**Driverless counterbalanced forklift for pallet racking**

**Who needs it**
- A warehouse integrator is automating one customer's pallet store. Drivers now spend whole shifts between the goods-in doors and high racking.
- People on foot share the aisles.
- Volume: 30 trucks a year.

**Load and reach**
- 2,000 kg at a load centre of 600 mm, raised to 7,000 mm at the top of the forks.
- Pallets of 1,200 x 800 and 1,200 x 1,000 mm, entered from the short side.
- Fork mounting to ISO 2328 class 2A, so that the site's spare forks fit.

**Size and mass**
- Passes doorways 3,500 mm high with a pallet carried low.
- Width at most 1,400 mm, length with forks at most 3,200 mm.
- At most 5,500 kg empty, with battery.

**Duty**
- At least 1.4 m/s on long runs with a full load.
- At least 0.2 m/s lifting a full load.
- An 8 h shift without charging, then a night on the charger.
- The battery can be exchanged on site without a crane.

**Site**
- Dry hall, 5 to 40 °C, smooth concrete. Floors in the rack aisles slope by 1% at most.
- Reflector strips for navigation are already on walls and racks, from 2,200 to 2,600 mm above the floor.
- The docking charger gives 48 V and 80 A. Its contacts meet the truck's right flank 335 mm above the floor.

**Safety**
- ISO 3691-4 for driverless trucks.
- The load must stay up if power fails, and must not drop if a hose bursts.

## Design

**What the load demands**

The worst cases are a full load at full height, a stop with that load, and steering on the spot while empty. I place everything by its distance y from the tip of the nose. Stresses below are static, at the rated load.

**1. Three wheels, with the battery as counterweight**

One steered and driven wheel stands under the nose at y = 380, and two load wheels stand beside the mast at y = 1,540. Driving the load wheels would take two motors and gearboxes, and the third wheel would still have to swivel. One driven, steered wheel does both jobs.

- The fork face is at 1,750, so the load acts 810 mm beyond the load axle: 2,000 x 0.81 = 1,620 kg m.
- I estimate the truck at 4,800 kg with its centre of mass near y = 948: 4,800 x 0.592 = 2,840 kg m, or 1.75 times the load's moment. My own floor is 1.5.
- A light battery loses. The 900 kg lead-acid one at y = 929 gives 550 kg m; without it the ratio falls to 1.4. Six steel slabs, about 760 kg, fill the space beside the drive wheel.
- Laden, the drive wheel keeps (2,840 - 1,620)/1.16 = 1,050 kg. Each load wheel carries about 2,870 kg, against a rating of 3,200.

**2. Seven metres through a 3.5 m door**

A mast with one moving stage loses. Overlap and head take about 840 mm of the closed height, so at 3,500 mm each stroke is 2,660 mm and the forks reach about 5.4 m. Two moving stages and a carriage, each with 2,320 mm of travel, give 6,960 mm. With 65 mm under the lowered fork's top face, that is 7,025 mm.

- The rails are S355 channels, 165 x 51 x 19 mm, nested with 5 mm gaps.
- About the side cylinders the load makes 19.6 kN x 1.025 m = 20 kN m, and the stages add 2. Half of that on a section modulus of 165 cm³ is 67 MPa. The rails are this heavy for stiffness.
- Each stage runs on four rollers, with bronze pads set to 0.25 mm of side play.
- A tilting mast loses, because it would tilt the navigation scanner too. The mast is fixed, and the forks and their plate lean back by 1° to offset part of the bending.

**3. Lifting without looping hoses**

The central cylinder, bore 80, raises the inner stage, and two chains raise the carriage twice as far. Two 40 mm plungers then raise the middle stage.

- Central: (2 x 2,280 + 310) kg on 50.3 cm² is 95 bar. Side: 3,000 kg on 25.1 cm² is 117 bar. The central one therefore moves first. The relief valve opens at 150 bar.
- 35 L/min gives the forks 0.23 m/s in both phases. At 117 bar that is 6.8 kW of oil power, from a 9 kW motor.
- The side plungers are hollow and feed the central cylinder, so no hose has to follow the stroke.
- Hose-burst valves sit in all three cylinders. The two in the side cylinders' bases close at 35 L/min each, so the load sinks at 0.46 m/s at most before they shut.

**4. One wheel that drives, steers and stops**

- Driving: 2% rolling resistance and 0.3 m/s² on 6,800 kg need 3.4 kN, or 580 N m at the 343 mm wheel. The 27 N m motor gives about 600 through 24:1, and 1.6 m/s at 2,150 rpm.
- Steering: 24 kN x 0.7 x 35 mm, a quarter of the tyre's width, is 590 N m. The 3.2 N m servo gives about that through 216:1, and 1,500 at its peak.
- The motor stands still while the gearbox swivels below it on a crossed roller ring, so no power cable twists.
- The spring brake sits on the motor. Laden, grip limits it: 0.5 x 10.3 kN on 6,800 kg is about 0.76 m/s². A stop forks first with the load up also takes weight off the drive wheel, so the safety controller lowers the speed as the forks rise, down to 0.1 m/s above 2 m.

**5. Load wheels that roll out behind**

Each wheel turns on a fixed 50 mm axle held at both ends. The bearings stand about 24 mm from the supports, so 14 kN each bends the axle to about 28 MPa. With the cover off, the tyre jacked just clear and the axle drawn, the wheel rolls out.

**6. Seeing reflectors, floor and people**

- A boom on the fixed rails carries the navigation scanner over the nose. Its window is about 2,390 mm up, within the reflector strips, and sees about 95° to each side.
- The obstacle camera is in the boom's nose. At the same height on the mast front it would look over the lid and miss the first 2 m of floor ahead.
- Safety scanners front and rear scan 150 mm above the floor. Tape switches line the flanks, and bumpers guard the rear.

**7. Cables**

- Most looms pass the bulkheads in grommeted holes. The boom's trunk is tied to a side cylinder's fixed barrel.
- A spring reel pays out the carriage's cable, and a draw-wire encoder reads fork height.
- Brake, holding valve and main contactor are switched at both poles by the safety controller.

**Making 30 a year**

No part repays a press tool or a casting pattern.

- Main chassis plates, mast ties and the welded carriage: S355 plate, plasma or flame cut, drilled in jigs and welded. The axle seats are bored through the welded chassis.
- Rails: sawn channel. Ballast: flame-cut S235.
- Doors, band and most of the boom: laser-cut DC01, rolled or bent, powder coated.
- Lid: ABS, vacuum formed over one male tool, with 3° of draft. In steel its curved crown would need dies.
- Ring gear and steering pinion: 42CrMo4, turned and hobbed. Axles and sheaves: C45, turned.
- Bought: motors, gearbox, slewing ring, wheels, bearings, cylinders, pump, valves, chains, forks, battery, drives, controllers and sensors.

**Assembly and service**

1. Weld and paint the chassis; slide in the ballast from the front and bolt it.
2. Roll in the load wheels; lower the drive unit into the deck.
3. Fit scanner, valves, power panel, tank and pump, then skirt and wheel covers.
4. Roll in the battery from the left; fit doors, battery bars and top frame.
5. Stand the complete mast on the base plate, shim it plumb, bolt it, then ream and dowel.
6. Fit sensors, radio box, boom, forks and lid.

For a battery exchange, the left side doors and the bar between them come off, the plug is pulled through the upper door on the right, the clamps are slackened, and the tray rolls out on two roller tracks.

**Check against the brief**

- 2,000 kg to 7,000 mm: met unladen, 7,025 mm at the heel. Under full load I expect the forks to hang about 1° nose down, which costs 20 mm at the tips. Chain stretch and tyre squash must fit in the other 5, or the strokes must grow; to be worked out and tested.
- Pallets: met; forks 1,150 mm long, 560 mm over the outsides, where the narrower pallet leaves 600.
- ISO 2328 class 2A: met, fork plate 407 mm high, 76 mm above the forks' underside.
- Doorway: met. 3,160 mm closed; with the forks raised 300 mm the inner stage stands at 3,266 mm.
- Width: met, 1,266 mm over the tape switches. Length: met, about 2,900 mm.
- Mass: estimated at 4,800 kg; to be weighed.
- Travel: met nose first, 1.6 m/s. Forks first it is 0.5 m/s at most, and 0.1 with the forks below 300 mm, where the carriage blinds the rear scanner.
- Lift speed: met, 0.23 m/s.
- Shift: 2.6 kW mean x 8 h = 20.8 kWh, 80% of the battery's 26.2; to be tested. At 5 °C the cells hold less, so their cold capacity must be worked out first. Recharging takes at least 436 Ah / 80 A = 5.5 h, plus the gel cells' tapering end; the charging curve must show that a night is enough.
- Battery exchange: met, with a roller table on the truck's left; the tray's 436 x 784 mm end passes a 505 x 815 window.
- Floor slope of 1%: I estimate tipping at about 5% with the full load up; to be tested.
- 5 to 40 °C: drive temperatures to be tested.
- Charger and reflectors: met, with the 80 A collector 335 mm up on the right flank and the scanner's window at 2,390 mm.
- Load held without power: met by the holding valve, which shuts without current; sinking by leakage is to be measured. Hose burst: to be tested.
- ISO 3691-4: to be tested. The weak spot is that no scanner looks along the flanks, so the nose swings at creep speed in turns. Nor does the stop circuit guard the fork tips, 1.15 m beyond the bumpers, when they lead below 300 mm. Both stay open: the risk assessment must settle flank scanners and a safe tip sensor before release.
- 30 a year: the processes chosen suit it; the hours per truck are still to be worked out.

design.py (build123d, millimetres) builds the pieces and their assembly, and ends with product, the parts list, where each made piece names the folder of its shop programs. Its other words: bodies: what moves as one, the first standing still; joins: how the copies of a body hold; joints: a tree, each at 0 in the pose drawn; couples: gears, screws, belts and cables; rolls: how it runs on the floor; cables: drawn only; order: each copy with the way it comes from, and how far; show: about six seconds of the product at work; along: threaded on before the wire is fixed; carries: the load of its use; yearly: how many are made in a year; spec: the ratings, loads, sizes and flows of such a product; drives: what moves each axis; tools: tool points with their payload; tolerances: datums, sizes and fits that matter, by piece. Part 1 of 5:

FILE: design.py
"""Driverless counterbalanced forklift: 2,000 kg to 7 m on a three-stage mast.

x runs across the truck, y from the tip of the body to the tips of the forks, z up from the floor.
Plates are sketched on the truck's datum lines. Mast pieces are sized with the mast closed.
"""

import math
from functools import cache

from build123d import *


def sin(a):
    return math.sin(math.radians(a))


def cos(a):
    return math.cos(math.radians(a))


def tan(a):
    return math.tan(math.radians(a))


def grid(xs, ys):
    return [(x, y) for x in xs for y in ys]


def both(*xs):
    return [s * x for x in xs for s in (1, -1)]


def ring(diameter, angles):
    return [(diameter / 2 * cos(a), diameter / 2 * sin(a)) for a in angles]


def four(pitch_x, pitch_y):
    return grid(both(pitch_x / 2), both(pitch_y / 2))


def shifted(points, by):
    return [(x + by[0], y + by[1]) for x, y in points]


# ---------------------------------------------------------------- stock and threads
COVER_T, GUARD_T, SKIRT_T, LIGHT_T, FLOOR_T, TOP_T, LIP_T = 2.28, 3.04, 4.76, 6.35, 9.53, 12.7, 15.88
WALL_T, PLATE_T, DECK_T, TIE_T, HEAVY_T, SLAB_T, THICK_SLAB_T = 19.05, 25.4, 31.75, 38.1, 50.8, 76.2, 101.6
BEND_R = 3 + COVER_T  # outside of a brake bend in the covers
PITCH = {3: 0.5, 4: 0.7, 5: 0.8, 6: 1, 8: 1.25, 10: 1.5, 12: 1.75, 16: 2, 20: 2.5}
CLEARANCE = {3: 3.4, 4: 4.5, 5: 5.5, 6: 6.6, 8: 9, 10: 11, 12: 13.5, 16: 17.5, 20: 22}
CAP_HEAD = {3: (5.5, 2.5), 4: (7, 3), 5: (8.5, 4), 6: (10, 5), 8: (13, 6), 10: (16, 8), 12: (18, 10), 16: (24, 14)}  # ISO 4762: head, key
BUTTON_HEAD = {4: (7.6, 2.2, 2.5), 5: (9.5, 2.75, 3), 6: (10.5, 3.3, 4), 8: (14, 4.4, 5), 10: (17.5, 5.5, 6)}  # ISO 7380: head, height, key
HEX_HEAD = {16: (24, 10), 20: (30, 12.5)}  # ISO 4014 and ISO 4017: flats, height
WASHER, WASHER_T = {16: 30, 20: 37}, 3  # ISO 7089
KEY_PLAY = {3: 0.2, 8: 0.3}  # DIN 6885: over the back of a key of this width
WELD_NUT = {4: (7, 3.5), 5: (9, 4.2)}  # DIN 928: side, height
EYE_BOLT = {8: (20, 13), 20: (40, 30)}  # DIN 580: eye, shank
CABLE_HOLE, PLUG_HOLE, LOOM_HOLE = 18, 24, 42  # an M12 plug passes the first bare, and the second with its grommet
GROMMET = (2.5, 3, 3, 0.8)  # flange, wall, lip, barb

# ---------------------------------------------------------------- body outline
LENGTH, HALF = 2900, 615
NOSE_R, NOSE_ANGLE, CORNER_R = 1500, 20, 120
CORNER_X = HALF - CORNER_R
CORNER_Y = NOSE_R - (NOSE_R - CORNER_R) / cos(NOSE_ANGLE) + CORNER_X * tan(NOSE_ANGLE)
GROUND, SHOULDER, BODY_REAR = 50, 1115, 1262
FRAME_INSET = 20
FRAME_X = HALF - FRAME_INSET
INSIDE_X = FRAME_X - WALL_T
SKIRT_BACK = FRAME_INSET + SKIRT_T

# ---------------------------------------------------------------- chassis
BASE_TOP, WALL_TOP = GROUND + PLATE_T, SHOULDER - TOP_T
SIDE_FRONT = 220
FENDER_TOP, HOUSING_REAR, HOUSING_SLOPE, HOUSING_R = 370, 1720, 100, 10 + LIGHT_T
FENDER_END = HOUSING_REAR - HOUSING_SLOPE - LIGHT_T / sin(45)  # behind it the wheel cover lies on the edges of cheek and wheel plate
WHEEL_COVER_W, WHEEL_COVER_SCREW_Z = 162, 110
CONDUIT, CONDUIT_X, CONDUIT_END = (25.4, 3), 497, 1570  # square tube on each fender, for the leads that pass the wheel
CONDUIT_Z, CONDUIT_BUSH = FENDER_TOP + CONDUIT[0] / 2, (17, 2, 10)  # bore, flange and spigot of the bush in its mouth
WHEEL_PLATE_FRONT, TONGUE = 1240, (1350, 330)  # the wheel plate laps a tongue of the side plate: its end and top
TAIL_REAR, TAIL_WINDOW = 1650, ((399, 1400), (399, 1578), (335, 1578), (300, 1542))  # the base plate under the mast
BULKHEAD_Y = 660  # front face of the middle bulkhead
REAR_BULKHEAD_Y = BODY_REAR - WALL_T
DECK_TOP, DECK_INSET = 480, 27
STEER_Y, DRIVE_WELL_D = 380, 440
DECK_WELL = (410, 430, 365)  # width, length, middle
SIDE_WINDOW_Y, SIDE_WINDOW_Z = (690, 1195), (245, 1060)  # the battery rolls out through the left one
POWER_HOLE, HOSE_X, HOSE_Z = (540, 1006), 540, (522, 584)  # in the middle bulkhead: each lift hose has a hole of its own, level with its port
MIDDLE_LOOMS = [POWER_HOLE, *grid((HOSE_X,), HOSE_Z)]
MAST_LOOM_HOLE = (-340, 1000)  # in the rear bulkhead
TOP_INSET, TOP_SCREW_Y = 45, (300, 560, 900, 1220)
TOP_SCREWS = grid(both(FRAME_X - WALL_T / 2), TOP_SCREW_Y)
BAY_VENT, BAY_INLET_Z = (700, 30), 160  # the battery bay breathes through 210 cm2 at its top and its foot, EN 62485-3
SCANNER_LOOM_AT, CHARGE_LOOM_AT = (-290, 150), (450, 612)
DECK_LOOMS = [SCANNER_LOOM_AT, CHARGE_LOOM_AT]
WHEEL_GUARD_Y, WHEEL_GUARD_FOOT, WHEEL_GUARD_SCREWS = 160, 28, grid((-180, 0, 180), (141,))
FRONT_LOOM_AT, REAR_LOOM_AT, TOP_LOOM_D = (250, 600), (470, 1190), 60
TOP_LOOM_HOLES = [(s * x, y) for x, y in (FRONT_LOOM_AT, REAR_LOOM_AT) for s in (-1, 1)]
BALLAST_X, BALLAST_REAR = 228, 655
BALLAST_STACK = (SLAB_T, SLAB_T, THICK_SLAB_T)
BALLAST_BOLTS, SOCKET_HOLE = ((330, 300), (300, 610)), 48
CRADLE_Y, CRADLE_TOP = (790, 1060), 202
TRACK, TRACK_T, TRACK_ROLLERS, TRACK_SCREW_X = (1120, 70, 50), 4, (42, 160, 7), both(80, 400)  # rollers: diameter, pitch, number
GUIDE, GUIDE_Z = (1040, 31.75, 38.1), (330, 900)  # they keep the battery off the warm bulkhead
KEEPER_Y, KEEPER_Z = (625, 1240), (450, 625)  # the bar between the side doors
KEEPER_SCREWS = grid((645, 1220), (480, 595))
BATTERY_STOP, BATTERY_STOP_Z = (80, 120), 480

# ---------------------------------------------------------------- skirt, doors, band and lid
SKIRT_BOTTOM, SKIRT_TOP, SKIRT_SEAM, SKIRT_GAP = 46, 428, 11.5, 0.04  # seam and gap in degrees of the nose arc
SKIRT_SCREW_OFFSET, CORNER_SCREW_ANGLE = 1.7, 75
SKIRT_SCREW_Z = (GROUND + PLATE_T / 2, BASE_TOP + 2 * SLAB_T + THICK_SLAB_T / 2)
SCAN_Z = 150  # of both safety scanners: the plane cuts 173 of the lying test piece of ISO 3691-4
SLOT_H, SLOT_ANGLE = 30, 19.5  # the slot wraps round the nose as far as the tape switches
SLOT_Z = (SCAN_Z - SLOT_H / 2, SCAN_Z + SLOT_H / 2)
GUARD_TOP, GUARD_ANGLE = 625, 45  # the skirt rises behind the door's hand grip
REFLECTOR_ANGLE, REFLECTOR_Z, REFLECTOR_D, REFLECTOR_H = 50, 76, 48, 8
DOOR_BOTTOM, DOOR_REAR, DOOR_FLANGE, DOOR_CAP = 315, 255, FRAME_INSET, 42
NOTCH_TOP, NOTCH_ANGLES = 430, (6.3, 12)
GRIP_Z, GRIP_ANGLE = (425, 610), 54
STRIP_W, STRIP_D, STRIP_GAP = 50.8, 38.1, 2.5
STRIP_SCREW_Z = DECK_TOP - DECK_T / 2
SIDE_DOOR_Y = (610, 1225)
SIDE_DOOR_Z = ((630, 1110), (215, 445))
FRONT_HINGE_Z, SIDE_HINGE_Z = (1010, 365), ((1010, 730), (388, 272))
HINGE_L, HINGE_D, HINGE_PIN, HINGE_LIFT, HINGE_PLAY = 80, 16, 9, 29, 0.3
HINGE_X = FRAME_X + HINGE_D / 2 + HINGE_PLAY
FRONT_HINGE_Y, SIDE_HINGE_Y = DOOR_REAR + HINGE_D / 2 + HINGE_PLAY, SIDE_DOOR_Y[0] - HINGE_D / 2 - HINGE_PLAY
DOOR_STOP = HINGE_L / 2 + 1 + CAP_HEAD[8][0] / 2  # a screw over the lower hinge keeps each door on its pins
DOOR_STOPS = [(y, zs[1] + DOOR_STOP) for y, zs in ((FRONT_HINGE_Y, FRONT_HINGE_Z), *[(SIDE_HINGE_Y, zs) for zs in SIDE_HINGE_Z])]
LATCH_D, LATCH_FLAT, LATCH_HEAD, LATCH_PLUG, LATCH_SQUARE = 19, 16, 23, 13, 7
LATCH_GRIP, LATCH_CAM, LATCH_CAM_T = HALF - INSIDE_X + 0.8, 45, 3
FRONT_LATCH_ANGLE, FRONT_LATCH_Z, SIDE_LATCH_Y = 2.4, 920, 1160
FRONT_BUFFER, FRONT_BUFFER_X, SIDE_BUFFER, SIDE_BUFFER_Y = (30, 30, 35), 75, (15, 40, 18), 1207  # foam, as the shut doors squeeze it by 30%
BAND_INSET, BAND_FLAT, BAND_KNEE, BAND_JOINT, BAND_REAR, BAND_REAR_R, BAND_TOP = 55, 82, 150, 600, 1258, 60, 1320
BAND_X = HALF - BAND_INSET
PANEL_Z, DISPLAY, DISPLAY_CUT, DISPLAY_PITCH, SCREEN = 1218, (240, 118), (200, 90), (222, 100), (105, 62)
KEY_AT, SOCKET_AT = (210, PANEL_Z), (-220, 1178)
STOP_Y, RESET_Y, STOP_Z = 900, 985, 1240
PANEL_D, PANEL_HOLE = 22, 22.4  # IEC 60947-5-1 panel devices
VENT, VENT_PITCH, VENT_COUNT = (9, 110), 30, 16  # outlet slots in the back of the band
LID_T, LID_DRAFT, LID_PLAY, LID_R = 3.4, 3, 2.5, 24
LID_EDGE, LID_DIP, LID_DIP_Y = 1303, 1240, (125, 260, 690, 840)
LID_NOSE, LID_KNEE_Y, LID_SLOPES, LID_BLEND = (40, 1358), 480, (8, 4.5), 3000
LID_FLAT, LID_CAMBER = (250, 1040), 0.25  # the crown falls away beyond this x and y
LID_CREASE, LID_FACET = ((120, 1352), (1270, 1402)), 42
BROW, BROW_FALL, BROW_RISE = (60, 80, 1368), 6, 15  # the nose of the lid is arched: it falls away to both corners
LID_SCOOP, SCOOP_DRAFT = (985, 1352, 160, 34), 22  # hand hold: y, floor, length, depth
LID_SCREW_Y, LID_SCREW_Z = (300, 660), 1309
LID_PAD, LID_PAD_Y = (15, 18, 40), (300, 1160)  # width, height and length of the pads that stand on the band
LID_WASHER = (16, 6, 3.2)  # as the lid squeezes it
EDGE_REAR, EDGE_Z, EDGE_H, EDGE_T, EDGE_BACK = 1235, 118, 30, 38, 3  # tape switches, 18 proud of the doors, round the corners and under the scan plane
EDGE_SCREW_Y, EDGE_SCREW_ANGLE = (300, 760, 1220), 32
EDGE_CABLE_Y = 1180
COLLECTOR_AT, COLLECTOR, COLLECTOR_PITCH, COLLECTOR_CABLE_Z = (425, 335), (120, 250, 14), 110, 427
COLLECTOR_HOLE = 24  # plugged on the left side
BUMPER, BUMPER_BACK, BUMPER_Z = (116, 180, 26), 3, 170  # as thick as a wide load against the fork shanks allows
BUMPER_STUD, BUMPER_STUDS = (6, 15), grid((0,), both(70))
LEAD_D, CLIP_REACH, CLIP_W, CLIP_T = 5, 12, 12, 1  # the bumper's lead and its clip

# ---------------------------------------------------------------- drive unit
WHEEL_D, WHEEL_W, RIM_D, RIM_T, WHEEL_WEB = 343, 140, 280, 10, (-5, 9)
WHEEL_SCREWS, HUB_D, HUB_PILOT, HUB_SHAFT = ring(112, range(0, 360, 60)), 150, 80, 70
MOUNT, MOUNT_Y = (496, 396), 340
MOUNT_TOP = DECK_TOP + PLATE_T
MOUNT_SCREWS = grid(both(228), (175, 285, 395, 505))
SLEW_D, SLEW_OD, SLEW_B, SLEW_PITCH, SLEW_ROLLER, SLEW_PCI, SLEW_PCO = 160, 295, 35, 227.5, 14, 184, 270
SLEW_ANGLES = range(0, 360, 30)
REGISTER, REGISTER_PLAY, RELIEF_D, RELIEF = 3, 0.1, 245, 5
SLEW_BOTTOM = DECK_TOP + REGISTER - SLEW_B
MODULE, RING_TEETH, PINION_TEETH, BACKLASH = 3, 111, 18, 0.3
MESH_R = MODULE * (RING_TEETH + PINION_TEETH) / 2
RING_W, RING_BOSS_D, RING_BOSS, RING_SPIGOT, RING_BORE, RING_SINK = 30, 205, 2, 5, 100, 11
RING_Z, RING_SPIGOT_D = SLEW_BOTTOM - RING_BOSS - RING_W, SLEW_D - REGISTER_PLAY
GEARBOX_SCREWS, GEARBOX_FLANGE = ring(260, both(15, 60, 105)), (300, 18)
SPUR_X, SPUR_Z, SPUR_W, SPUR_RATIO, BEVEL_RATIO = 105, 368, 28, 3.6, 6.7
INPUT_R = SPUR_X / (1 + SPUR_RATIO)
CROWN_R, LAYSHAFT_D, CASE_X, CASE_R, CASE_T = 94, 36, (-165, -64), 120, 9
MOTOR_D, MOTOR_L, MOTOR_PILOT, MOTOR_PITCH, MOTOR_FLANGE, MOTOR_SHAFT, ROTOR_D = 226, 300, 130, 196, 16, 30, 139
COUPLING_D, COUPLING_HUB_D, COUPLING_L, COUPLING_SEAT = 83, 50, 74, 33
COUPLING_Z, COUPLING_LOCK = RING_Z + 9, (6, 8, 67.5)  # set screw on the motor shaft's key: thread, length, height
BRAKE_D, BRAKE_L, BRAKE_DISC, BRAKE_HUB, BRAKE_SCREWS = 165, 66.3, 11, 48, ring(145, (90, 210, 330))
PINION_ANGLE, ENCODER_ANGLE = -64, -125
PINION_AT, ENCODER_AT = shifted(ring(2 * MESH_R, (PINION_ANGLE, ENCODER_ANGLE)), (0, STEER_Y))
PINION_W, PINION_BORE, PINION_Z, PINION_KEY = 44, 24, RING_Z - 2, (8, 7, 40, 3.3)  # DIN 6885: width, height, length, depth in the hub
REDUCER_PILOT, REDUCER_PITCH, REDUCER_FLANGE, REDUCER_H, REDUCER_RATIO = 80, 91, 12, 135, 35
SERVO_D, SERVO_L, SERVO_PILOT, SERVO_FLANGE, SERVO_SHAFT, SERVO_SCREWS = 78, 165, 70, 10, 19, ring(90, range(45, 360, 90))
ENCODER_PILOT, ENCODER_PITCH, ENCODER_SHAFT, ENCODER_SHOULDER, ENCODER_H = 36, 52, 10, 14, 66
SENSE_W, SENSE_HUB_D, SENSE_HUB, SENSE_Z = 15, 26, 14, RING_Z + 6
SENSE_KEY, SENSE_KEY_Z, SENSE_WASHER = (3, 3, 14, 1.4), SENSE_Z + 20, (16, CLEARANCE[4], 2)  # DIN 6885, as PINION_KEY

# ---------------------------------------------------------------- load wheels
AXLE_Y, LOAD_D, LOAD_W, LOAD_RIM_D = 1540, 330, 114, 270
AXLE_D, AXLE_HEAD, AXLE_LEAD, AXLE_SCREWS = 50, (92, 6), (2, 6), ring(72, (90, 210, 330))
AXLE_SHANK = AXLE_D - 0.03  # f7
LOAD_BEARING = (60, 110, 22)  # 6212-2RS
SPACER_D, SPACER_BORE, SPACER_SEAT, WHEEL_PLAY = 70, AXLE_D + 0.1, LOAD_BEARING[0] + 0.02, 0.8  # the seat is pressed into the bearing

# ---------------------------------------------------------------- mast
LIFT, STROKE = 1000, 2320
RAIL_Y, RAIL_D, RAIL_W, RAIL_T, RAIL_GAP = 1490, 165.1, 50.8, 19.05, 5
RAIL_FRONT = RAIL_Y - RAIL_D / 2
OUTER_X = 451  # backs of the webs
MIDDLE_X, INNER_X, CARRIAGE_X = (OUTER_X - n * (RAIL_W + RAIL_GAP) for n in (1, 2, 3))
CHEEK_REAR, CHEEK_X = 1575, OUTER_X + GUARD_T  # a shim lies between each cheek and its rail
CHEEK_FACE = CHEEK_X + WALL_T
FOOT_TOP = GROUND + SLAB_T
OUTER_Z, MIDDLE_Z, INNER_Z = (BASE_TOP, 3050), (GROUND, 3070), (FOOT_TOP, 3075)
MAST_SCREWS = grid((RAIL_Y - 40, RAIL_Y + 40), (430, 630, 830, 1030))
MAST_DOWELS, DOWEL = grid((RAIL_Y,), (480, 980)), (16, 40)  # reamed through cheek and rail once the mast is plumb
MAST_SHIM, MAST_SHIM_Z = (130, 660), 730
MIDDLE_ROLLER_Z, INNER_ROLLER_Z, CARRIAGE_ROLLER_Z = (160, 690), (200, 700), (215, 680)
ROLLER = (45, 126.6, 25)  # bore, outside, width; picked from three graded sizes to suit the channel
STUB_HOLE = 50
STUB_SPIGOT, STUB_COLLAR, STUB_L, STUB_GROOVE = (STUB_HOLE - 0.05, RAIL_T), (60, 4), 33.5, (42.5, 1.85)  # DIN 471 groove
STUB_WELD, STUB_BEVEL = 14, 35  # depth and angle of the weld, ISO 9692-1; it is laid in three runs and ground flush with the web
HEAD_ROLLER, HEAD_WASHER, HEAD_COLLAR, HEAD_STUD = (52, 24, 28), (36, 0.8), (24, 18), (20, 40.5, 1.5)  # NUKRE 52: outside, width, track
HEAD_ROLLER_Z, HEAD_PLAY, HEAD_NUT = 2980, 0.8, (30, 16)  # set to this play by its eccentric collar, so that the foot rollers take over near full height
HEAD_REACH, HEAD_BRACKET = HEAD_PLAY + HEAD_ROLLER[0] / 2, (120, 56, 55)  # foot, tip and height
PAD_D, PAD_T, PAD_LEAD, PAD_STEM, PAD_RELIEF, PAD_KEY = 32, 8, (2, 1), (16, 20), (13, 4), 6  # side thrust pad
PAD_SEAT, PAD_PLAY, PAD_LOCK = (PAD_D + 0.5, 10), 0.25, 25  # each pad is screwed out to this play, and locked from behind
PAD_FACE = RAIL_GAP + RAIL_W - RAIL_T - PAD_PLAY
OUTER_FOOT_Z, OUTER_TIE_Z, TIE_FRONT, TIE_THROAT = BASE_TOP, 880, 1270, 1314
MIDDLE_TIE_Z, MIDDLE_TIE_Y, INNER_TIE_X, INNER_TIE_Z = (800, 2200), (1320, 1384), 325, (200, 450)
BRIDGE_Z, BRIDGE_X, BRIDGE_FRONT, BRIDGE_BOW = 2845, 476, 1290, (190, 1115)
BRIDGE_TOP, ROOT_GAP = BRIDGE_Z + PLATE_T, 1.5
MIDDLE_BRIDGE_Z, MIDDLE_BRIDGE_X = 2875, 440
MIDDLE_BRIDGE_TOP = MIDDLE_BRIDGE_Z + DECK_T
GUSSET, GUSSET_TOE, GUSSET_X = (105, 140), 12, MIDDLE_X - RAIL_W + 1  # between middle bridge and rail
CROWN_X, CROWN_Y = 415, (1392, 1622)  # top plate of the inner stage
EYE_AT = (330, 1262)
FLAG_AT, FLAG_D, FLAG_L = (-112, 1425), 15.875, 190
SIDE_RAM_AT, SIDE_BARREL, SIDE_ROD, SIDE_TOP = (400, 1325), (60, 48), 40, BRIDGE_TOP - 2
SIDE_FOOT = OUTER_FOOT_Z + TIE_T
SIDE_PLAY = 2  # round each barrel, in the ties and the bridge
SIDE_BASE, PORT_Z, PORT, PORT_PITCH = 70, 160, (16.7, 12), 1.337  # G3/8, ISO 1179; the lower port lies flush in the solid base
BURST_L = 13  # a hose-burst valve is screwed in behind the fitting, in the base and in the plunger's end of each side cylinder
SIDE_STUD, SIDE_PITCH, SIDE_NUT, FEED_D, FEED_X = 30, 1.5, (46, 18), 12, 22  # both plungers are hollow, and feed the central cylinder
REAR_LOOMS = [MAST_LOOM_HOLE, *grid(both(SIDE_RAM_AT[0]), (PORT_Z,))]
TRUNK_D, TRUNK_ANGLE, CABLE_TIE, CABLE_TIE_Z = 12, -35, (4.8, 1.3), (1250, 1650, 2050)  # along the left side cylinder
RAM_Y, BARREL, ROD_D, RAM_BASE, PISTON_H = 1460, (95, 80), 63, 40, 60
RAM_FOOT_PITCH, RAM_LUG, FEED_Y, RAM_LUG_SCREWS = 130, 20, 1355, grid(both(60), (1322, 1362))
LUG_PAD, LUG_NECK, LUG_Z = (156, 70), 110, MIDDLE_BRIDGE_TOP + GUARD_T
LUG_Y, FEED_BLOCK = (RAM_LUG_SCREWS[0][1] + RAM_LUG_SCREWS[1][1]) / 2, (2 * FEED_X + 32, 32, 20)
HEAD_H, HEAD_LOBE = 70, 42  # cross head over the rod, and round the sheave axle
ROD_TOP = INNER_Z[1] - HEAD_H
CHAIN_X, CHAIN_R, CHAIN_D, SHEAVE_Z = 85, 77.5, 18, 2985
SHEAVE_Y = RAM_Y + CHAIN_R
SHEAVE_D, SHEAVE_FLANGE, SHEAVE_W, SHEAVE_TREAD = 2 * CHAIN_R - CHAIN_D, 158, 44, 33
SHEAVE_BEARING, SHEAVE_SHOULDER = (40, 80, 30.2), 72  # 3208-2RS
SHEAVE_BORE = SHEAVE_BEARING[1] - 0.02  # N7
SHEAVE_GROOVE, SHEAVE_AXLE_GROOVE = (83.5, 2.65), (37.5, 1.85)  # DIN 472 and DIN 471
SHEAVE_AXLE_END = CHAIN_X + SHEAVE_BEARING[2] / 2 + 7
SHEAVE_SPACER_D, SHEAVE_SHIM = 50.8, (50, SHEAVE_BEARING[0] + 0.06, 1)  # DIN 988, picked to suit the plate of the cross head
ANCHOR_Z, BRACKET_T = 2450, 30  # top of the chain bracket on the barrel
ANCHOR_H, ANCHOR_SET, ANCHOR_STUD = 110, 40, 110  # each anchor can take up 30 of chain

# ---------------------------------------------------------------- carriage and forks, ISO 2328 class 2A
FORK_L, FORK_W, FORK_T, FORK_TIP, FORK_X, FORK_LOW, LOAD_CENTRE = 1150, 120, 40, 22, 220, 25, 600
PAYLOAD = 2000
FORK_RAKE = 1  # the forks point up by as much as half the rated load bends them and the mast down at full height
FORK_FACE = LENGTH - FORK_L
PLATE_FACE = FORK_FACE - FORK_T
PLATE_Z, PLATE_H, PLATE_X = FORK_LOW + 76, 407, 440
PLATE_TOP = PLATE_Z + PLATE_H
LIP, LIP_H, LIP_ANGLE = 16, 13, 20
BAR_H, BAR_SET, BAR_BACK = 114, 26, PLATE_FACE - PLATE_T - WALL_T
FORK_NOTCHES, NOTCH_W, HOOK_H, HOOK_D = both(120, FORK_X, 320), 17, 32, 40
FORK_STOPS = grid(both(415), (PLATE_H / 2,))  # their heads keep the forks from sliding off
TIP_CELL, TIP_CELL_Z, FORK_DUCT, FORK_DUCT_Z = (12, 45), FORK_T - FORK_TIP / 2, 8, 280  # M12 x 1
CHEEK_Z, CHEEK_FRONT = (FOOT_TOP, INNER_Z[1] - STROKE - 10), 1440  # the piston ends the stroke before the cheeks reach the crown
ANCHOR_BAR_Z, ANCHOR_BAR_FRONT = 370, 1580
ANCHOR_BAR_TOP = ANCHOR_BAR_Z + TIE_T
BACKREST_Z, BACKREST_SCREWS = (575, 790), grid(both(CARRIAGE_X - PLATE_T / 2), (610, 720))
WIRE_EYE, SENSOR_Y = 8, 1592
PALLET_BEAM_Z = FORK_LOW + FORK_T + 15  # on the middle block of a pallet, whether it stands on the floor or is carried

# ---------------------------------------------------------------- boom and radio box
BOOM_Z, BOOM_SLOPE, BOOM_NOSE = 2343, 9.5, (190, 2436)
ARM_X, COLLAR_X, COLLAR_ROOT, COLLAR_SWEEP, COLLAR_REAR, BOOM_BACK = 100, 480, 1100, 15, 1535, 1286
ROOT_R, COLLAR_R = 80, 60
HOOD_TOP, HOOD_LIP, HOOD_REAR = (118, 2315), (36, 2120), 262
BELLY = ((170, 2180), (262, 2256, 30), (600, 2366, 1000), (965, 2240, 22), (1035, BOOM_Z))
BOOM_TIE_FRONT, BOOM_SCREWS = 1195, grid(both(110, 260), (1220, 1265))
BOOM_LOOM_AT = (MAST_LOOM_HOLE[0], 1245)
LAMP_AT, WING_SCREW, WING_SPACER_D = (1322, 2494), (RAIL_Y + 25, 2494), 22.225
ROOT_SCREW = (1025, 2380)
NAV_Y, NAV_D, NAV_H, NAV_SCREWS = 180, 120, 112, grid(both(35), (150,))
OBSTACLE_SCREWS = grid(both(30), (45,))  # up the hood from its lip
BEACON_Y, BEACON_PITCH, BEACON_D, BEACON_H = 62, 70, 54, 165
BOX, BOX_Y, BOX_TOP, BOX_R = (300, 160), 1205, 3125, 20
BOX_SCREWS, SOUNDER_Z = shifted(four(260, 120), (0, BOX_Y)), 3005
LAMP_CABLE_X, LAMP_CABLE_Z = 450, 2560
BOX_LOOM_AT = (90, BOX_Y)
ROOF_LOOM_AT = (BOX_LOOM_AT[0], (BOX_Y - BOOM_NOSE[0]) / cos(BOOM_SLOPE))
HATCH_LAP, HATCH_MARGIN = 22, 6  # three screwed hatches in the roof open every bend of the leads
COLLAR_HATCH_X, ARM_HATCH, ARM_HATCH_Y = (125, 440), (2 * (ARM_X - HATCH_MARGIN), 220), 1040

# ---------------------------------------------------------------- hydraulics and electrics
TANK, TANK_AT, TANK_H, TANK_R, TANK_PITCH = (220, 330), (-450, 365), 500, 25, (140, 366)
TANK_TOP = DECK_TOP + SKIRT_T + TANK_H + LIGHT_T
FILLER_AT, SUCTION_AT, FILTER_AT, TANK_PORT = (-40, -110), (50, -55), (0, 80), 42
TANK_FLANGE_SCREWS = ring(76, (90, 270))
SERVICE_HOLES, SERVICE_D = shifted((FILLER_AT, FILTER_AT), TANK_AT), 100  # in the top plate
PUMP_AT, PUMP_PITCH, PUMP_MOTOR_H, PUMP_H = (430, 320), 190, 330, 105
PUMP_PILOT, PUMP_SHAFT, PUMP_SCREWS = 82.55, 15.9, ring(106.4, (45, 225))  # SAE A flange and spline
VALVE_AT, VALVE_PITCH, VALVE_H, LOAD_SENSOR_AT = (350, 520), (150, 60), 125, (-20, -30)
BATTERY, BATTERY_Z = (1027, 436, 784), CRADLE_TOP + TRACK[2]
BATTERY_Y = BULKHEAD_Y + WALL_T + GUIDE[1] + BATTERY[1] / 2
BATTERY_CLAMPS, CLAMP_L = grid(both(200), (700,)), 140
COOLER, COOLER_Z, COOLER_PITCH = (940, 420), 870, (900, 380)
COOLER_Y = BULKHEAD_Y - TOP_T
FOOT_T = 5  # mounting flange of the bought units
# units on a plate: middle, screw pitch, screw size
TRACTION_INVERTER, LIFT_INVERTER = ((-150, 900), (200, 240), 6), ((100, 900), (200, 240), 6)
STEERING_DRIVE, CONVERTER = ((-350, 900), (110, 170), 6), ((350, 735), (170, 80), 6)
CONTACTOR, FUSE = ((340, 880), (130, 52), 6), ((340, 1025), (140, 26), 6)
CHARGE_CONTACTOR, STEERING_FUSE = ((20, 715), *CONTACTOR[1:]), ((-350, 1030), *FUSE[1:])
PRECHARGE = ((385, 960), (70, 36), 6)
COOLED = (TRACTION_INVERTER, LIFT_INVERTER, STEERING_DRIVE, CONVERTER, CONTACTOR, FUSE, CHARGE_CONTACTOR, STEERING_FUSE, PRECHARGE)
CONTROLLER, SAFETY_CONTROLLER = ((-280, 330), (220, 130), 6), ((0, 330), (150, 90), 6)
REAR_SCANNER, PLUG = ((0, SENSOR_Y), (124, 70), 6), ((530, 950), (56, 170), 6)
SCANNER_Y, SCANNER_W, SCANNER_H, SCANNER_EYE = 68, 80, (45, 95), 67  # the front one: heights of its body, its top and its scan plane
SCANNER_Z = SCAN_Z - SCANNER_EYE
SCANNER_PIVOT, SCANNER_LOCK, SCANNER_SCREW_Z, SCANNER_SET = 0, 28, 22, 1.5  # it is levelled about the front screws, and locked by the rear ones in their slots
SCANNER_BRACKET_Y, SCANNER_BRACKET_H, SCANNER_BRACKET_SCREWS = (50, 130), 45, grid(both(20), (120,))
REEL, DRAW_WIRE = ((-150, SENSOR_Y), (110, 76), 6), ((190, 1605), (56, 56), 6)
REEL_R, REEL_W, REEL_Z, DRAW_WIRE_H = 72, 50, 90, 130
RADIO, PHOTOCELL = ((-30, BOX_Y), (120, 60), 6), ((0, PLATE_Z + BAR_SET + BAR_H / 2), (60, 20), 6)
SENSOR_BOX, SENSOR_BOX_AT, SENSOR_BOX_H = ((0, 0), (60, 36), 6), (-210, 1610), 40  # it hangs under the anchor bar
FANS, FAN, FAN_PITCH, FAN_HOLE = ((-130, 570), (130, 570)), (120, 38), 105, 114
BOARD, BOARD_AT, BOARD_HOLES, BOARD_T, STANDOFF = (160, 80), (290, 330), grid((-75, 0, 75), both(35)), 1.6, 12
OUTPUTS_X, SUPPLY_X, INPUTS_X, TERMINAL_Y = (-56, -20, 20, 56), -56, 38, 36  # terminals on the output board


# ================================================================ sketches and features
LOW = (Align.CENTER, Align.CENTER, Align.MIN)
FAR = 4000


def rounded(corners):
    """A closed outline through (x, y) or (x, y, radius)."""
    with BuildSketch() as outline:
        with BuildLine():
            FilletPolyline([c[:2] for c in corners], radius=[c[2] if len(c) > 2 else 0 for c in corners], close=True)
        make_face()
    return outline.sketch


def mirrored(half):
    """The right half of an outline, and its mirror image."""
    return [*half, *[(-c[0], *c[1:]) for c in reversed(half) if c[0]]]


def bent(path, t):
    """The section of a sheet that lies to the left of path; radii are those of the face on the path."""
    points = [Vector(c[:2]) for c in path]
    lefts = [(b - a).normalized().rotate(Axis.Z, 90) for a, b in zip(points, points[1:])]
    back = []
    for corner, point, a, b in zip(path, points, [lefts[0], *lefts], [*lefts, lefts[-1]]):
        other = point + (a + b) * t / (1 + a.dot(b))
        back.append((other.X, other.Y, *[r - math.copysign(t, a.cross(b).Z) for r in corner[2:]]))
    return rounded([*path, *reversed(back)])


def prism(sketch, low, high, plane=Plane.XY, mode=Mode.ADD):
    """Extrudes a sketch between two levels of a plane."""
    extrude(plane.offset(low) * sketch, amount=high - low, dir=plane.z_dir, mode=mode)


def turned(profile, mode=Mode.ADD):
    """Revolves (radius, z) points about z."""
    revolve((Plane.XZ * rounded(profile)).faces(), axis=Axis.Z, mode=mode)


def post(d, low, high, at=((0, 0),), mode=Mode.ADD):
    with Locations(*[(x, y, low) for x, y in at]):
        Cylinder(d / 2, high - low, align=LOW, mode=mode)


def block(x, y, low, high, at=((0, 0),), mode=Mode.ADD):
    with Locations(*[(u, v, low) for u, v in at]):
        Box(x, y, high - low, align=LOW, mode=mode)


def holes(d, at):
    """Holes right through, along z."""
    post(d, -FAR, FAR, at, Mode.SUBTRACT)


def wall_holes(d, places, reach=12):
    """Holes through a thin wall, square to it."""
    with Locations(*places):
        Cylinder(d / 2, 2 * reach, mode=Mode.SUBTRACT)


def blind_taps(d, depth, places):
    """Blind threads, with the tap drill three pitches deeper."""
    core, floor = (d - PITCH[d]) / 2, depth + 3 * PITCH[d]
    with BuildPart() as tap:
        turned([(0, 1), (d / 2, 1), (d / 2, -depth), (core, -depth), (core, -floor), (0, -floor - core * tan(31))])
    with Locations(*places):
        add(tap.part, mode=Mode.SUBTRACT)


def sharp_edges(builder, angle=2):
    faces = [(face, face.edges()) for face in builder.faces()]
    return [edge for edge in builder.edges() if Vector.get_angle(*[face.normal_at(edge @ 0.5) for face, rim in faces if edge in rim]) > angle]


def facing(at, normal, x_dir=None):
    return Plane(at, x_dir=x_dir, z_dir=normal).location


def spots(at, z=0):
    return [Pos(x, y, z) for x, y in at]


def unit_screws(*units):
    return [point for middle, pitch, _ in units for point in shifted(four(*pitch), middle)]


def unit_taps(*units):
    for unit in units:
        holes(unit[2], unit_screws(unit))


def unit_foot(unit, rim=9):
    """The mounting flange of a bought unit."""
    _, (x, y), size = unit
    prism(oblong(x + 2 * rim, y + 2 * rim, 4), 0, FOOT_T)
    holes(CLEARANCE[size], four(x, y))


def oblong(x, y, r, at=(0, 0)):
    return rounded([(at[0] + a * x / 2, at[1] + b * y / 2, r) for a, b in ((-1, -1), (1, -1), (1, 1), (-1, 1))])


def hexagon(flats):
    return rounded(ring(flats / cos(30), range(0, 360, 60)))


def nose_y(x, inset):
    """The flanks of the nose, before they are rounded."""
    return NOSE_R - (NOSE_R - inset) / cos(NOSE_ANGLE) + abs(x) * tan(NOSE_ANGLE)


def nose(inset, rear):
    """The line round the front of the body, so far inside the doors, from the left side to the right."""
    x = HALF - inset
    corner = (nose_y(x, inset), CORNER_R - inset)
    return [(-x, rear), (-x, *corner), (0, nose_y(0, inset), NOSE_R - inset), (x, *corner), (x, rear)]


def on_nose(angle, inset, z):
    """A place on the nose arc, z pointing out, x toward the right."""
    r = NOSE_R - inset
    return facing((r * sin(angle), NOSE_R - r * cos(angle), z), (sin(angle), -cos(angle), 0), (cos(angle), sin(angle), 0))


def on_corner(angle, inset, z):
    """A place on a corner of the nose; negative angles are on the left."""
    r = CORNER_R - inset
    return facing((math.copysign(CORNER_X, angle) + r * sin(angle), CORNER_Y - r * cos(angle), z), (sin(angle), -cos(angle), 0), (cos(angle), sin(angle), 0))


def on_side(side, x, y, z):
    """A place on the right (1) or left (-1) side, z pointing out and y up."""
    return facing((side * x, y, z), (side, 0, 0), (0, side, 0))


def on_front(x, y, z):
    return facing((x, y, z), (0, -1, 0), (1, 0, 0))


def on_back(x, y, z):
    return facing((x, y, z), (0, 1, 0), (-1, 0, 0))


def nose_sector(first, last):
    """A wedge from the middle of the nose arc."""
    return rounded([(0, NOSE_R), *[(2 * NOSE_R * sin(a), NOSE_R - 2 * NOSE_R * cos(a)) for a in (first, last)]])


def corner_sector(angle):
    """The right corner from this angle on, and the side behind it."""
    reach = 2 * CORNER_R
    return rounded([(CORNER_X, CORNER_Y), (CORNER_X + reach * sin(angle), CORNER_Y - reach * cos(angle)), (CORNER_X + reach, CORNER_Y + reach), (CORNER_X, CORNER_Y + reach)])


def skirt_screws(inset, z, sides=(1, -1)):
    angles = (SKIRT_SEAM - SKIRT_SCREW_OFFSET, SKIRT_SEAM + SKIRT_SCREW_OFFSET)
    return [place for s in sides for place in (*[on_nose(s * a, inset, z) for a in angles], on_corner(s * CORNER_SCREW_ANGLE, inset, z))]


def floor_outline(inset, rear):
    """A plate that follows the nose and then runs between the side plates."""
    return rounded([(-INSIDE_X, rear), (-INSIDE_X, SIDE_FRONT), *nose(inset, SIDE_FRONT), (INSIDE_X, SIDE_FRONT), (INSIDE_X, rear)])


def gear_outline(teeth):
    """Involute teeth of 20 degrees, with a tooth on +x."""
    pitch = MODULE * teeth / 2
    base, root, tip = pitch * cos(20), pitch - 1.25 * MODULE, pitch + MODULE

    def flank(r, side, turn):
        roll = math.acos(min(base / r, 1))
        half = (math.pi * MODULE / 2 - BACKLASH / 2) / (2 * pitch) + tan(20) - math.radians(20) - math.tan(roll) + roll
        return ring(2 * r, [turn + side * math.degrees(half)])[0]

    start = max(base, root + 0.3 * MODULE)
    radii = [start + (tip - start) * k / 4 for k in range(5)]
    step = 360 / teeth
    with BuildLine() as tooth:
        Spline([flank(r, -1, 0) for r in radii])
        Line(flank(tip, -1, 0), flank(tip, 1, 0))
        Spline([flank(r, 1, 0) for r in reversed(radii)])
        land = Line(ring(2 * root, [step / 2 + math.degrees(s * 0.06 * MODULE / root) for s in (-1, 1)]))
        TangentArc(land @ 0, flank(start, 1, 0), tangent=-(land % 0))
        TangentArc(land @ 1, flank(start, -1, step), tangent=land % 1)
    return Face(Wire([edge.rotate(Axis.Z, k * step) for k in range(teeth) for edge in tooth.edges()]))


# ================================================================ chassis
def make_base_plate():
    """Its tail lies between the mast cheeks: the outer mast stands on it, and the middle stage comes down into its window."""
    with BuildPart() as plate:
        prism(floor_outline(SKIRT_BACK, BODY_REAR), 0, PLATE_T)
        prism(rounded(mirrored([(CHEEK_X, BODY_REAR), (CHEEK_X, TAIL_REAR)])), 0, PLATE_T)
        prism(rounded(mirrored([(*corner, 5) for corner in TAIL_WINDOW])), 0, PLATE_T, mode=Mode.SUBTRACT)
        holes(DRIVE_WELL_D, [(0, STEER_Y)])
        holes(20, [(s * x, y) for x, y in BALLAST_BOLTS for s in (1, -1)])
        holes(CAP_HEAD[12][0] + 6, side_rams())
        unit_taps(REAR_SCANNER, REEL, DRAW_WIRE)
        holes(6, WHEEL_GUARD_SCREWS + SCANNER_BRACKET_SCREWS)
        blind_taps(8, 18, skirt_screws(SKIRT_BACK, PLATE_T / 2))
    return plate.part


def housing_line():
    """The edge of cheek and wheel plate that the wheel cover lies on, from the ground up and forward."""
    back = HOUSING_REAR - LIGHT_T
    return [(back, GROUND), (back, FENDER_TOP - (back - FENDER_END), HOUSING_R), (FENDER_END, FENDER_TOP)]


def on_slope(x):
    """A place half way up the slope of a wheel cover."""
    return facing((x, HOUSING_REAR - HOUSING_SLOPE / 2, FENDER_TOP - HOUSING_SLOPE / 2), (0, cos(45), sin(45)), (1, 0, 0))


def cover_screws(*xs):
    return [place for x in xs for place in (on_back(x, HOUSING_REAR, WHEEL_COVER_SCREW_Z), on_slope(x))]


def cover_taps(t):
    """In the edge of a plate that is sketched in y and z."""
    blind_taps(8, 18, [Plane.YZ.location.inverse() * place * Pos(0, 0, -LIGHT_T) for place in cover_screws(t / 2)])


def make_side_plate():
    """Sketched in the truck's y and z: post, door frame and sill in one."""
    (front, rear), (low, high), (end, top) = SIDE_WINDOW_Y, SIDE_WINDOW_Z, TONGUE
    with BuildPart() as plate:
        prism(rounded([(SIDE_FRONT, GROUND), (end, GROUND), (end, top, 20), (BODY_REAR, top, 20), (BODY_REAR, WALL_TOP), (SIDE_FRONT, WALL_TOP)]), 0, WALL_T)
        prism(oblong(rear - front, high - low, 20, ((front + rear) / 2, (low + high) / 2)), 0, WALL_T, mode=Mode.SUBTRACT)
        holes(10, KEEPER_SCREWS)
        holes(8, DOOR_STOPS)
        holes(6, [(y, EDGE_Z) for y in EDGE_SCREW_Y] + shifted(grid((0,), both(COLLECTOR_PITCH / 2)), COLLECTOR_AT))
        holes(CABLE_HOLE, [(EDGE_CABLE_Y, EDGE_Z)])
        holes(COLLECTOR_HOLE, [(COLLECTOR_AT[0], COLLECTOR_CABLE_Z)])
        blind_taps(8, 18, [facing((y, WALL_TOP, WALL_T / 2), (0, 1, 0)) for y in TOP_SCREW_Y])
    return plate.part


def make_wheel_plate():
    """The outer wall of a wheel housing."""
    with BuildPart() as plate:
        prism(rounded([(WHEEL_PLATE_FRONT, GROUND), *housing_line(), (WHEEL_PLATE_FRONT, FENDER_TOP, 10)]), 0, LIP_T)
        holes(AXLE_D, [(AXLE_Y, LOAD_D / 2)])
        holes(8, shifted(AXLE_SCREWS, (AXLE_Y, LOAD_D / 2)))
        cover_taps(LIP_T)
    return plate.part


def make_battery_bar():
    """Screwed across a side window, it shuts the battery in and stiffens the frame."""
    with BuildPart() as bar:
        prism(oblong(KEEPER_Y[1] - KEEPER_Y[0], KEEPER_Z[1] - KEEPER_Z[0], 6, (sum(KEEPER_Y) / 2, sum(KEEPER_Z) / 2)), 0, TOP_T)
        holes(CLEARANCE[10], KEEPER_SCREWS)
    return bar.part


def make_battery_stop():
    reach, width = BATTERY_STOP
    with BuildPart() as stop:
        prism(rounded(mirrored([(width / 2, 0), (width / 2, reach, 15)])), 0, PLATE_T)
    return stop.part


def make_battery_guide():
    """Mitred at both ends, to lead the tray in."""
    length, reach, high = GUIDE
    with BuildPart() as guide:
        prism(rounded(mirrored([(length / 2, 0), (length / 2 - reach, reach)])), -high / 2, high / 2)
    return guide.part


def bulkhead():
    prism(rounded(mirrored([(INSIDE_X, BASE_TOP), (INSIDE_X, WALL_TOP)])), 0, WALL_T)


def make_middle_bulkhead():
    with BuildPart() as plate:
        bulkhead()
        holes(LOOM_HOLE, MIDDLE_LOOMS)
        holes(10, shifted(four(*COOLER_PITCH), (0, COOLER_Z)))
    return plate.part


def make_rear_bulkhead():
    with BuildPart() as plate:
        bulkhead()
        holes(LOOM_HOLE, REAR_LOOMS)
        holes(CABLE_HOLE, grid(both(CONDUIT_X), (CONDUIT_Z,)))
        block(BAY_VENT[0], 2 * BAY_VENT[1], 0, WALL_T, [(0, WALL_TOP)], Mode.SUBTRACT)
        prism(oblong(*BAY_VENT, 10, (0, BAY_INLET_Z)), 0, WALL_T, mode=Mode.SUBTRACT)
        holes(16, BATTERY_CLAMPS)
        unit_taps(PLUG)
    return plate.part


def make_drive_deck():
    with BuildPart() as deck:
        prism(floor_outline(DECK_INSET, BULKHEAD_Y), 0, DECK_T)
        split(bisect_by=Plane.XZ.offset(-STRIP_D), keep=Keep.BOTTOM)
        prism(oblong(*DECK_WELL[:2], 30, (0, DECK_WELL[2])), 0, DECK_T, mode=Mode.SUBTRACT)
        holes(16, MOUNT_SCREWS)
        holes(SOCKET_HOLE, [(s * x, y) for x, y in BALLAST_BOLTS for s in (1, -1)])
        holes(LOOM_HOLE, DECK_LOOMS)
        holes(8, shifted(four(*TANK_PITCH), TANK_AT) + shifted(four(*VALVE_PITCH), VALVE_AT))
        holes(10, shifted(four(PUMP_PITCH, PUMP_PITCH), PUMP_AT))
        blind_taps(8, 18, [on_front(0, STRIP_D, DECK_T / 2)])
    return deck.part


def make_wheel_guard():
    """Shuts the drive wheel off from the scanner's slot."""
    section = [(WHEEL_GUARD_Y - WHEEL_GUARD_FOOT, BASE_TOP), (WHEEL_GUARD_Y, BASE_TOP, 3 + GUARD_T), (WHEEL_GUARD_Y, DECK_TOP - DECK_T - 3)]
    with BuildPart() as guard:
        prism(bent(section, GUARD_T), 2 - BALLAST_X, BALLAST_X - 2, Plane.YZ)
        holes(CLEARANCE[6], WHEEL_GUARD_SCREWS)
    return guard.part


def make_battery_cradle():
    with BuildPart() as cradle:
        prism(rounded(mirrored([(INSIDE_X, BASE_TOP), (INSIDE_X, CRADLE_TOP)])), 0, PLATE_T)
        blind_taps(8, 16, [facing((x, CRADLE_TOP, PLATE_T / 2), (0, 1, 0)) for x in TRACK_SCREW_X])
    return cradle.part


def make_mast_cheek():
    with BuildPart() as cheek:
        prism(rounded([(BODY_REAR, GROUND), *housing_line(), (CHEEK_REAR, FENDER_TOP, 20), (CHEEK_REAR, WALL_TOP, 30), (BODY_REAR, WALL_TOP)]), 0, WALL_T)
        holes(AXLE_D, [(AXLE_Y, LOAD_D / 2)])
        holes(CLEARANCE[16], MAST_SCREWS)
        holes(DOWEL[0], MAST_DOWELS)
        cover_taps(WALL_T)
    return cheek.part


def make_mast_shim():
    """Made up from several thicknesses to suit the two welded frames; drawn as one."""
    with BuildPart() as shim:
        prism(oblong(*MAST_SHIM, 10, (RAIL_Y, MAST_SHIM_Z)), 0, GUARD_T)
        holes(CLEARANCE[20], MAST_SCREWS + MAST_DOWELS)
    return shim.part


def make_fender():
    """Over a load wheel, it ties the wheel plate to the mast cheek."""
    with BuildPart() as fender:
        block(WHEEL_GAP, FENDER_END - BODY_REAR, 0, LIGHT_T, [(0, (BODY_REAR + FENDER_END) / 2)])
    return fender.part


COVER_SCREW_X = (CHEEK_X + WALL_T / 2, FRAME_X + LIP_T / 2)
WHEEL_COVER_X = sum(COVER_SCREW_X) / 2


def make_wheel_cover():
    """The back of a wheel housing. It comes off with its bumper, and the wheel rolls out behind."""
    section = [(HOUSING_REAR, GROUND), (HOUSING_REAR, FENDER_TOP - HOUSING_SLOPE, HOUSING_R), (HOUSING_REAR - HOUSING_SLOPE, FENDER_TOP)]
    with BuildPart() as cover:
        prism(bent(section, LIGHT_T), -WHEEL_COVER_W / 2, WHEEL_COVER_W / 2, Plane.YZ)
        wall_holes(CLEARANCE[8] + 1.5, cover_screws(*[x - WHEEL_COVER_X for x in COVER_SCREW_X]))
        wall_holes(CLEARANCE[BUMPER_STUD[0]], [on_back(x, HOUSING_REAR, BUMPER_Z + z) for x, z in BUMPER_STUDS])
        wall_holes(5, [on_slope(0)])
    return cover.part


def make_conduit():
    side, wall = CONDUIT
    with BuildPart() as tube:
        prism(oblong(side, side, wall + 1), 0, CONDUIT_END - BODY_REAR)
        prism(oblong(side - 2 * wall, side - 2 * wall, 1), 0, FAR, mode=Mode.SUBTRACT)
    return tube.part

def scanner_screws(x, *ys):
    return [on_side(s, x, SCANNER_Y + y, SCANNER_Z + SCANNER_SCREW_Z) for s in (1, -1) for y in ys]


def make_scanner_bracket():
    """The front scanner hangs between its cheeks, and can be tilted by 3 degrees either way."""
    x, top, r, (front, rear) = SCANNER_W / 2 + GUARD_T, BASE_TOP + SCANNER_BRACKET_H, 3 + GUARD_T, SCANNER_BRACKET_Y
    with BuildPart() as bracket:
        prism(bent([(-x, top), (-x, BASE_TOP, r), (x, BASE_TOP, r), (x, top)], GUARD_T), -rear, -front, Plane.XZ)
        holes(CLEARANCE[6], SCANNER_BRACKET_SCREWS)
        wall_holes(CLEARANCE[5], scanner_screws(x, SCANNER_PIVOT))
        with BuildSketch(*[Plane(place) for place in scanner_screws(x, SCANNER_LOCK)]):
            SlotCenterToCenter(2 * SCANNER_SET, CLEARANCE[5], rotation=90)
        extrude(amount=-GUARD_T, mode=Mode.SUBTRACT)
    return bracket.part


def make_ballast_slab(t=SLAB_T, skirt=False):
    with BuildPart() as slab:
        prism(floor_outline(SKIRT_BACK if skirt else DECK_INSET + 8, BALLAST_REAR), -t / 2, t / 2)
        split(bisect_by=Plane.YZ.offset(BALLAST_X))
        block(10, 2 * BALLAST_REAR, -t, t, [(INSIDE_X + 3, SIDE_FRONT - 2 + BALLAST_REAR)], Mode.SUBTRACT)  # room to slide in
        block(60, 10, -t, t, [(INSIDE_X + 28, SIDE_FRONT + 3)], Mode.SUBTRACT)
        holes(CLEARANCE[20] + 2, BALLAST_BOLTS)
        if skirt:
            blind_taps(8, 18, skirt_screws(SKIRT_BACK, 0, (1,)))
        else:  # cut back behind the scanner's last ray
            end = on_nose(SLOT_ANGLE, SKIRT_BACK, 0).position
            prism(rounded([(0, 0), (end.X, 0), (end.X, end.Y), (0, SCANNER_Y + SKIRT_T)]), -t, t, mode=Mode.SUBTRACT)
    return slab.part


def make_thick_ballast_slab():
    """Its front edge carries the upper screws of the skirt."""
    return make_ballast_slab(THICK_SLAB_T, skirt=True)


def make_top_plate():
    """It shuts the battery bay off from the controls above."""
    with BuildPart() as plate:
        prism(rounded([(-FRAME_X, BODY_REAR), (-FRAME_X, SIDE_FRONT), *nose(TOP_INSET, SIDE_FRONT), (FRAME_X, SIDE_FRONT), (FRAME_X, BODY_REAR)]), 0, TOP_T)
        block(STRIP_W, TOP_INSET + 10, 0, TOP_T, [(0, TOP_INSET / 2 + 6)])  # tongue over the centre strip
        holes(CLEARANCE[8], [*TOP_SCREWS, (0, STRIP_D / 2)])
        holes(TOP_LOOM_D, TOP_LOOM_HOLES)
        holes(SERVICE_D, SERVICE_HOLES)  # for the oil can and the filter element
        holes(FAN_HOLE, FANS)
        holes(4, [p for fan in FANS for p in shifted(four(FAN_PITCH, FAN_PITCH), fan)])
        holes(3, shifted(BOARD_HOLES, BOARD_AT))
        unit_taps(CONTROLLER, SAFETY_CONTROLLER)
    return plate.part


def make_centre_strip():
    """It stands between the front doors, whose cams reach behind it."""
    top = WALL_TOP - NOTCH_TOP
    with BuildPart() as strip:
        block(STRIP_W, STRIP_D, 0, top)
        blind_taps(8, 18, [Pos(0, 0, top)])
        wall_holes(CLEARANCE[8], [on_front(0, 0, STRIP_SCREW_Z - NOTCH_TOP)], STRIP_D)
    return strip.part


# ================================================================ skirt, doors, band and lid
def front_panel(low, high, screw_z):
    with BuildPart() as panel:
        prism(bent(nose(FRAME_INSET, SIDE_FRONT), SKIRT_T), low, high)
        prism(nose_sector(*both(SKIRT_SEAM - SKIRT_GAP)), 0, FAR, mode=Mode.INTERSECT)
        wall_holes(CLEARANCE[8] + 0.5, skirt_screws(FRAME_INSET, screw_z))
    return panel.part


def make_front_skirt():
    """Above the scanner's slot; it comes off to clean and level the scanner."""
    return front_panel(SLOT_Z[1], SKIRT_TOP, SKIRT_SCREW_Z[1])


def make_front_sill():
    """Below the scanner's slot."""
    return front_panel(SKIRT_BOTTOM, SLOT_Z[0], SKIRT_SCREW_Z[0])


def make_right_skirt():
    with BuildPart() as skirt:
        section = bent(nose(FRAME_INSET, SIDE_FRONT - 1), SKIRT_T)
        prism(section, SKIRT_BOTTOM, SKIRT_TOP)
        prism(section & corner_sector(GUARD_ANGLE), SKIRT_TOP, GUARD_TOP)
        prism(nose_sector(SKIRT_SEAM + SKIRT_GAP, 45), 0, FAR, mode=Mode.INTERSECT)
        prism(nose_sector(0, SLOT_ANGLE), *SLOT_Z, mode=Mode.SUBTRACT)  # the end of the scanner's slot
        wall_holes(CLEARANCE[8] + 0.5, [p for z in SKIRT_SCREW_Z for p in skirt_screws(FRAME_INSET, z, (1,))])
        wall_holes(4, [on_corner(REFLECTOR_ANGLE, FRAME_INSET, REFLECTOR_Z)])
        wall_holes(6, [on_corner(EDGE_SCREW_ANGLE, FRAME_INSET, EDGE_Z)])
    return skirt.part


def make_left_skirt():
    with BuildPart() as skirt:
        add(mirror(make_right_skirt(), Plane.YZ, mode=Mode.PRIVATE))
    return skirt.part


DOOR_EDGE = math.degrees(math.asin((STRIP_W / 2 + STRIP_GAP) / (NOSE_R - DOOR_CAP)))


def latch_hole(place):
    """A round hole with two flats, so that the barrel can't turn."""
    with BuildPart() as punch:
        post(LATCH_D + 0.4, -10, 10)
        block(2 * LATCH_D, LATCH_FLAT + 0.4, -10, 10, mode=Mode.INTERSECT)
    add(place * punch.part, mode=Mode.SUBTRACT)


@cache
def make_right_front_door():
    path = [*nose(0, DOOR_REAR)[:-1], (HALF, DOOR_REAR, BEND_R), (HALF - DOOR_FLANGE, DOOR_REAR)]
    middle = sum(NOTCH_ANGLES) / 2
    run = NOSE_R * sin(middle - NOTCH_ANGLES[0])
    notch = rounded([(-NOSE_R / 3, 0), (run, 0), (run, DOOR_BOTTOM), (-run, NOTCH_TOP, 40), (-NOSE_R / 3, NOTCH_TOP)])
    with BuildPart() as door:
        prism(bent(path, COVER_T), DOOR_BOTTOM, SHOULDER - COVER_T)
        prism(nose_sector(DOOR_EDGE, 45), 0, FAR, mode=Mode.INTERSECT)
        prism(notch, -50, 10, Plane(on_nose(middle, 0, 0)), Mode.SUBTRACT)
        prism(corner_sector(GRIP_ANGLE), *GRIP_Z, mode=Mode.SUBTRACT)  # hand grip
        fillet([e for e in door.edges(Select.LAST) if e.length < 2 * COVER_T and e.center().Y < CORNER_Y], 15)
        latch_hole(on_nose(FRONT_LATCH_ANGLE, 0, FRONT_LATCH_Z))
    return door.part


def make_left_front_door():
    with BuildPart() as door:
        add(mirror(make_right_front_door(), Plane.YZ, mode=Mode.PRIVATE))
    return door.part


def make_door_cap():
    with BuildPart() as cap:
        prism(bent(nose(0, SIDE_FRONT - 4), DOOR_CAP), -COVER_T / 2, COVER_T / 2)
        prism(nose_sector(DOOR_EDGE, 45), -10, 10, mode=Mode.INTERSECT)
    return cap.part


def side_door(low, high):
    """A shallow pan, face on z = 0, with its latch toward +x."""
    length, height, relief = SIDE_DOOR_Y[1] - SIDE_DOOR_Y[0], high - low, BEND_R + 0.5

    def channel(half):
        return bent([(half, -DOOR_FLANGE), (half, 0, BEND_R), (-half, 0, BEND_R), (-half, -DOOR_FLANGE)], COVER_T)

    with BuildPart() as door:
        prism(channel(length / 2), relief - height / 2, height / 2 - relief, Plane.XZ)
        prism(channel(height / 2), relief - length / 2, length / 2 - relief, Plane.YZ)
        latch_hole(Pos(SIDE_LATCH_Y - sum(SIDE_DOOR_Y) / 2, 0, 0))
    return door.part


def make_upper_side_door():
    return side_door(*SIDE_DOOR_Z[0])


def make_lower_side_door():
    return side_door(*SIDE_DOOR_Z[1])


def band_corners(inward=0):
    """The right half of the band's outer face."""
    inset, flat = BAND_INSET + inward, BAND_FLAT + inward
    x = HALF - inset
    return [((flat - nose_y(0, inset)) / tan(NOSE_ANGLE), flat, BAND_KNEE - inward), (x, nose_y(x, inset), CORNER_R - inset), (x, BAND_REAR - inward, BAND_REAR_R - inward)]


def lid_screws(x, ys=LID_SCREW_Y):
    return [on_side(s, x, y, LID_SCREW_Z) for s in (1, -1) for y in ys]


def make_front_band():
    right = [*band_corners()[:2], (BAND_X, BAND_JOINT)]
    with BuildPart() as band:
        prism(bent([*[(-c[0], *c[1:]) for c in reversed(right)], *right], COVER_T), SHOULDER, BAND_TOP)
        prism(oblong(*DISPLAY_CUT, 4), -10, 10, Plane(on_front(0, BAND_FLAT, PANEL_Z)), Mode.SUBTRACT)
        wall_holes(CLEARANCE[4], [on_front(x, BAND_FLAT, PANEL_Z + z) for x, z in four(*DISPLAY_PITCH)])
        wall_holes(PANEL_HOLE, [on_front(x, BAND_FLAT, z) for x, z in (KEY_AT, SOCKET_AT)])
        wall_holes(CLEARANCE[5], lid_screws(BAND_X, LID_SCREW_Y[:1]))
    return band.part


def make_rear_band():
    with BuildPart() as band:
        prism(bent(mirrored([(BAND_X, BAND_JOINT), band_corners()[2]]), COVER_T), SHOULDER, BAND_TOP)
        wall_holes(PANEL_HOLE, [on_side(s, BAND_X, y, STOP_Z) for s in (1, -1) for y in (STOP_Y, RESET_Y)])
        wall_holes(CLEARANCE[5], lid_screws(BAND_X, LID_SCREW_Y[1:]))
        with BuildSketch(Plane(on_back(0, BAND_REAR, PANEL_Z - 10))):
            with GridLocations(VENT_PITCH, 0, VENT_COUNT, 1):
                SlotOverall(VENT[1], VENT[0], rotation=90)
        extrude(amount=-COVER_T, mode=Mode.SUBTRACT)
    return band.part
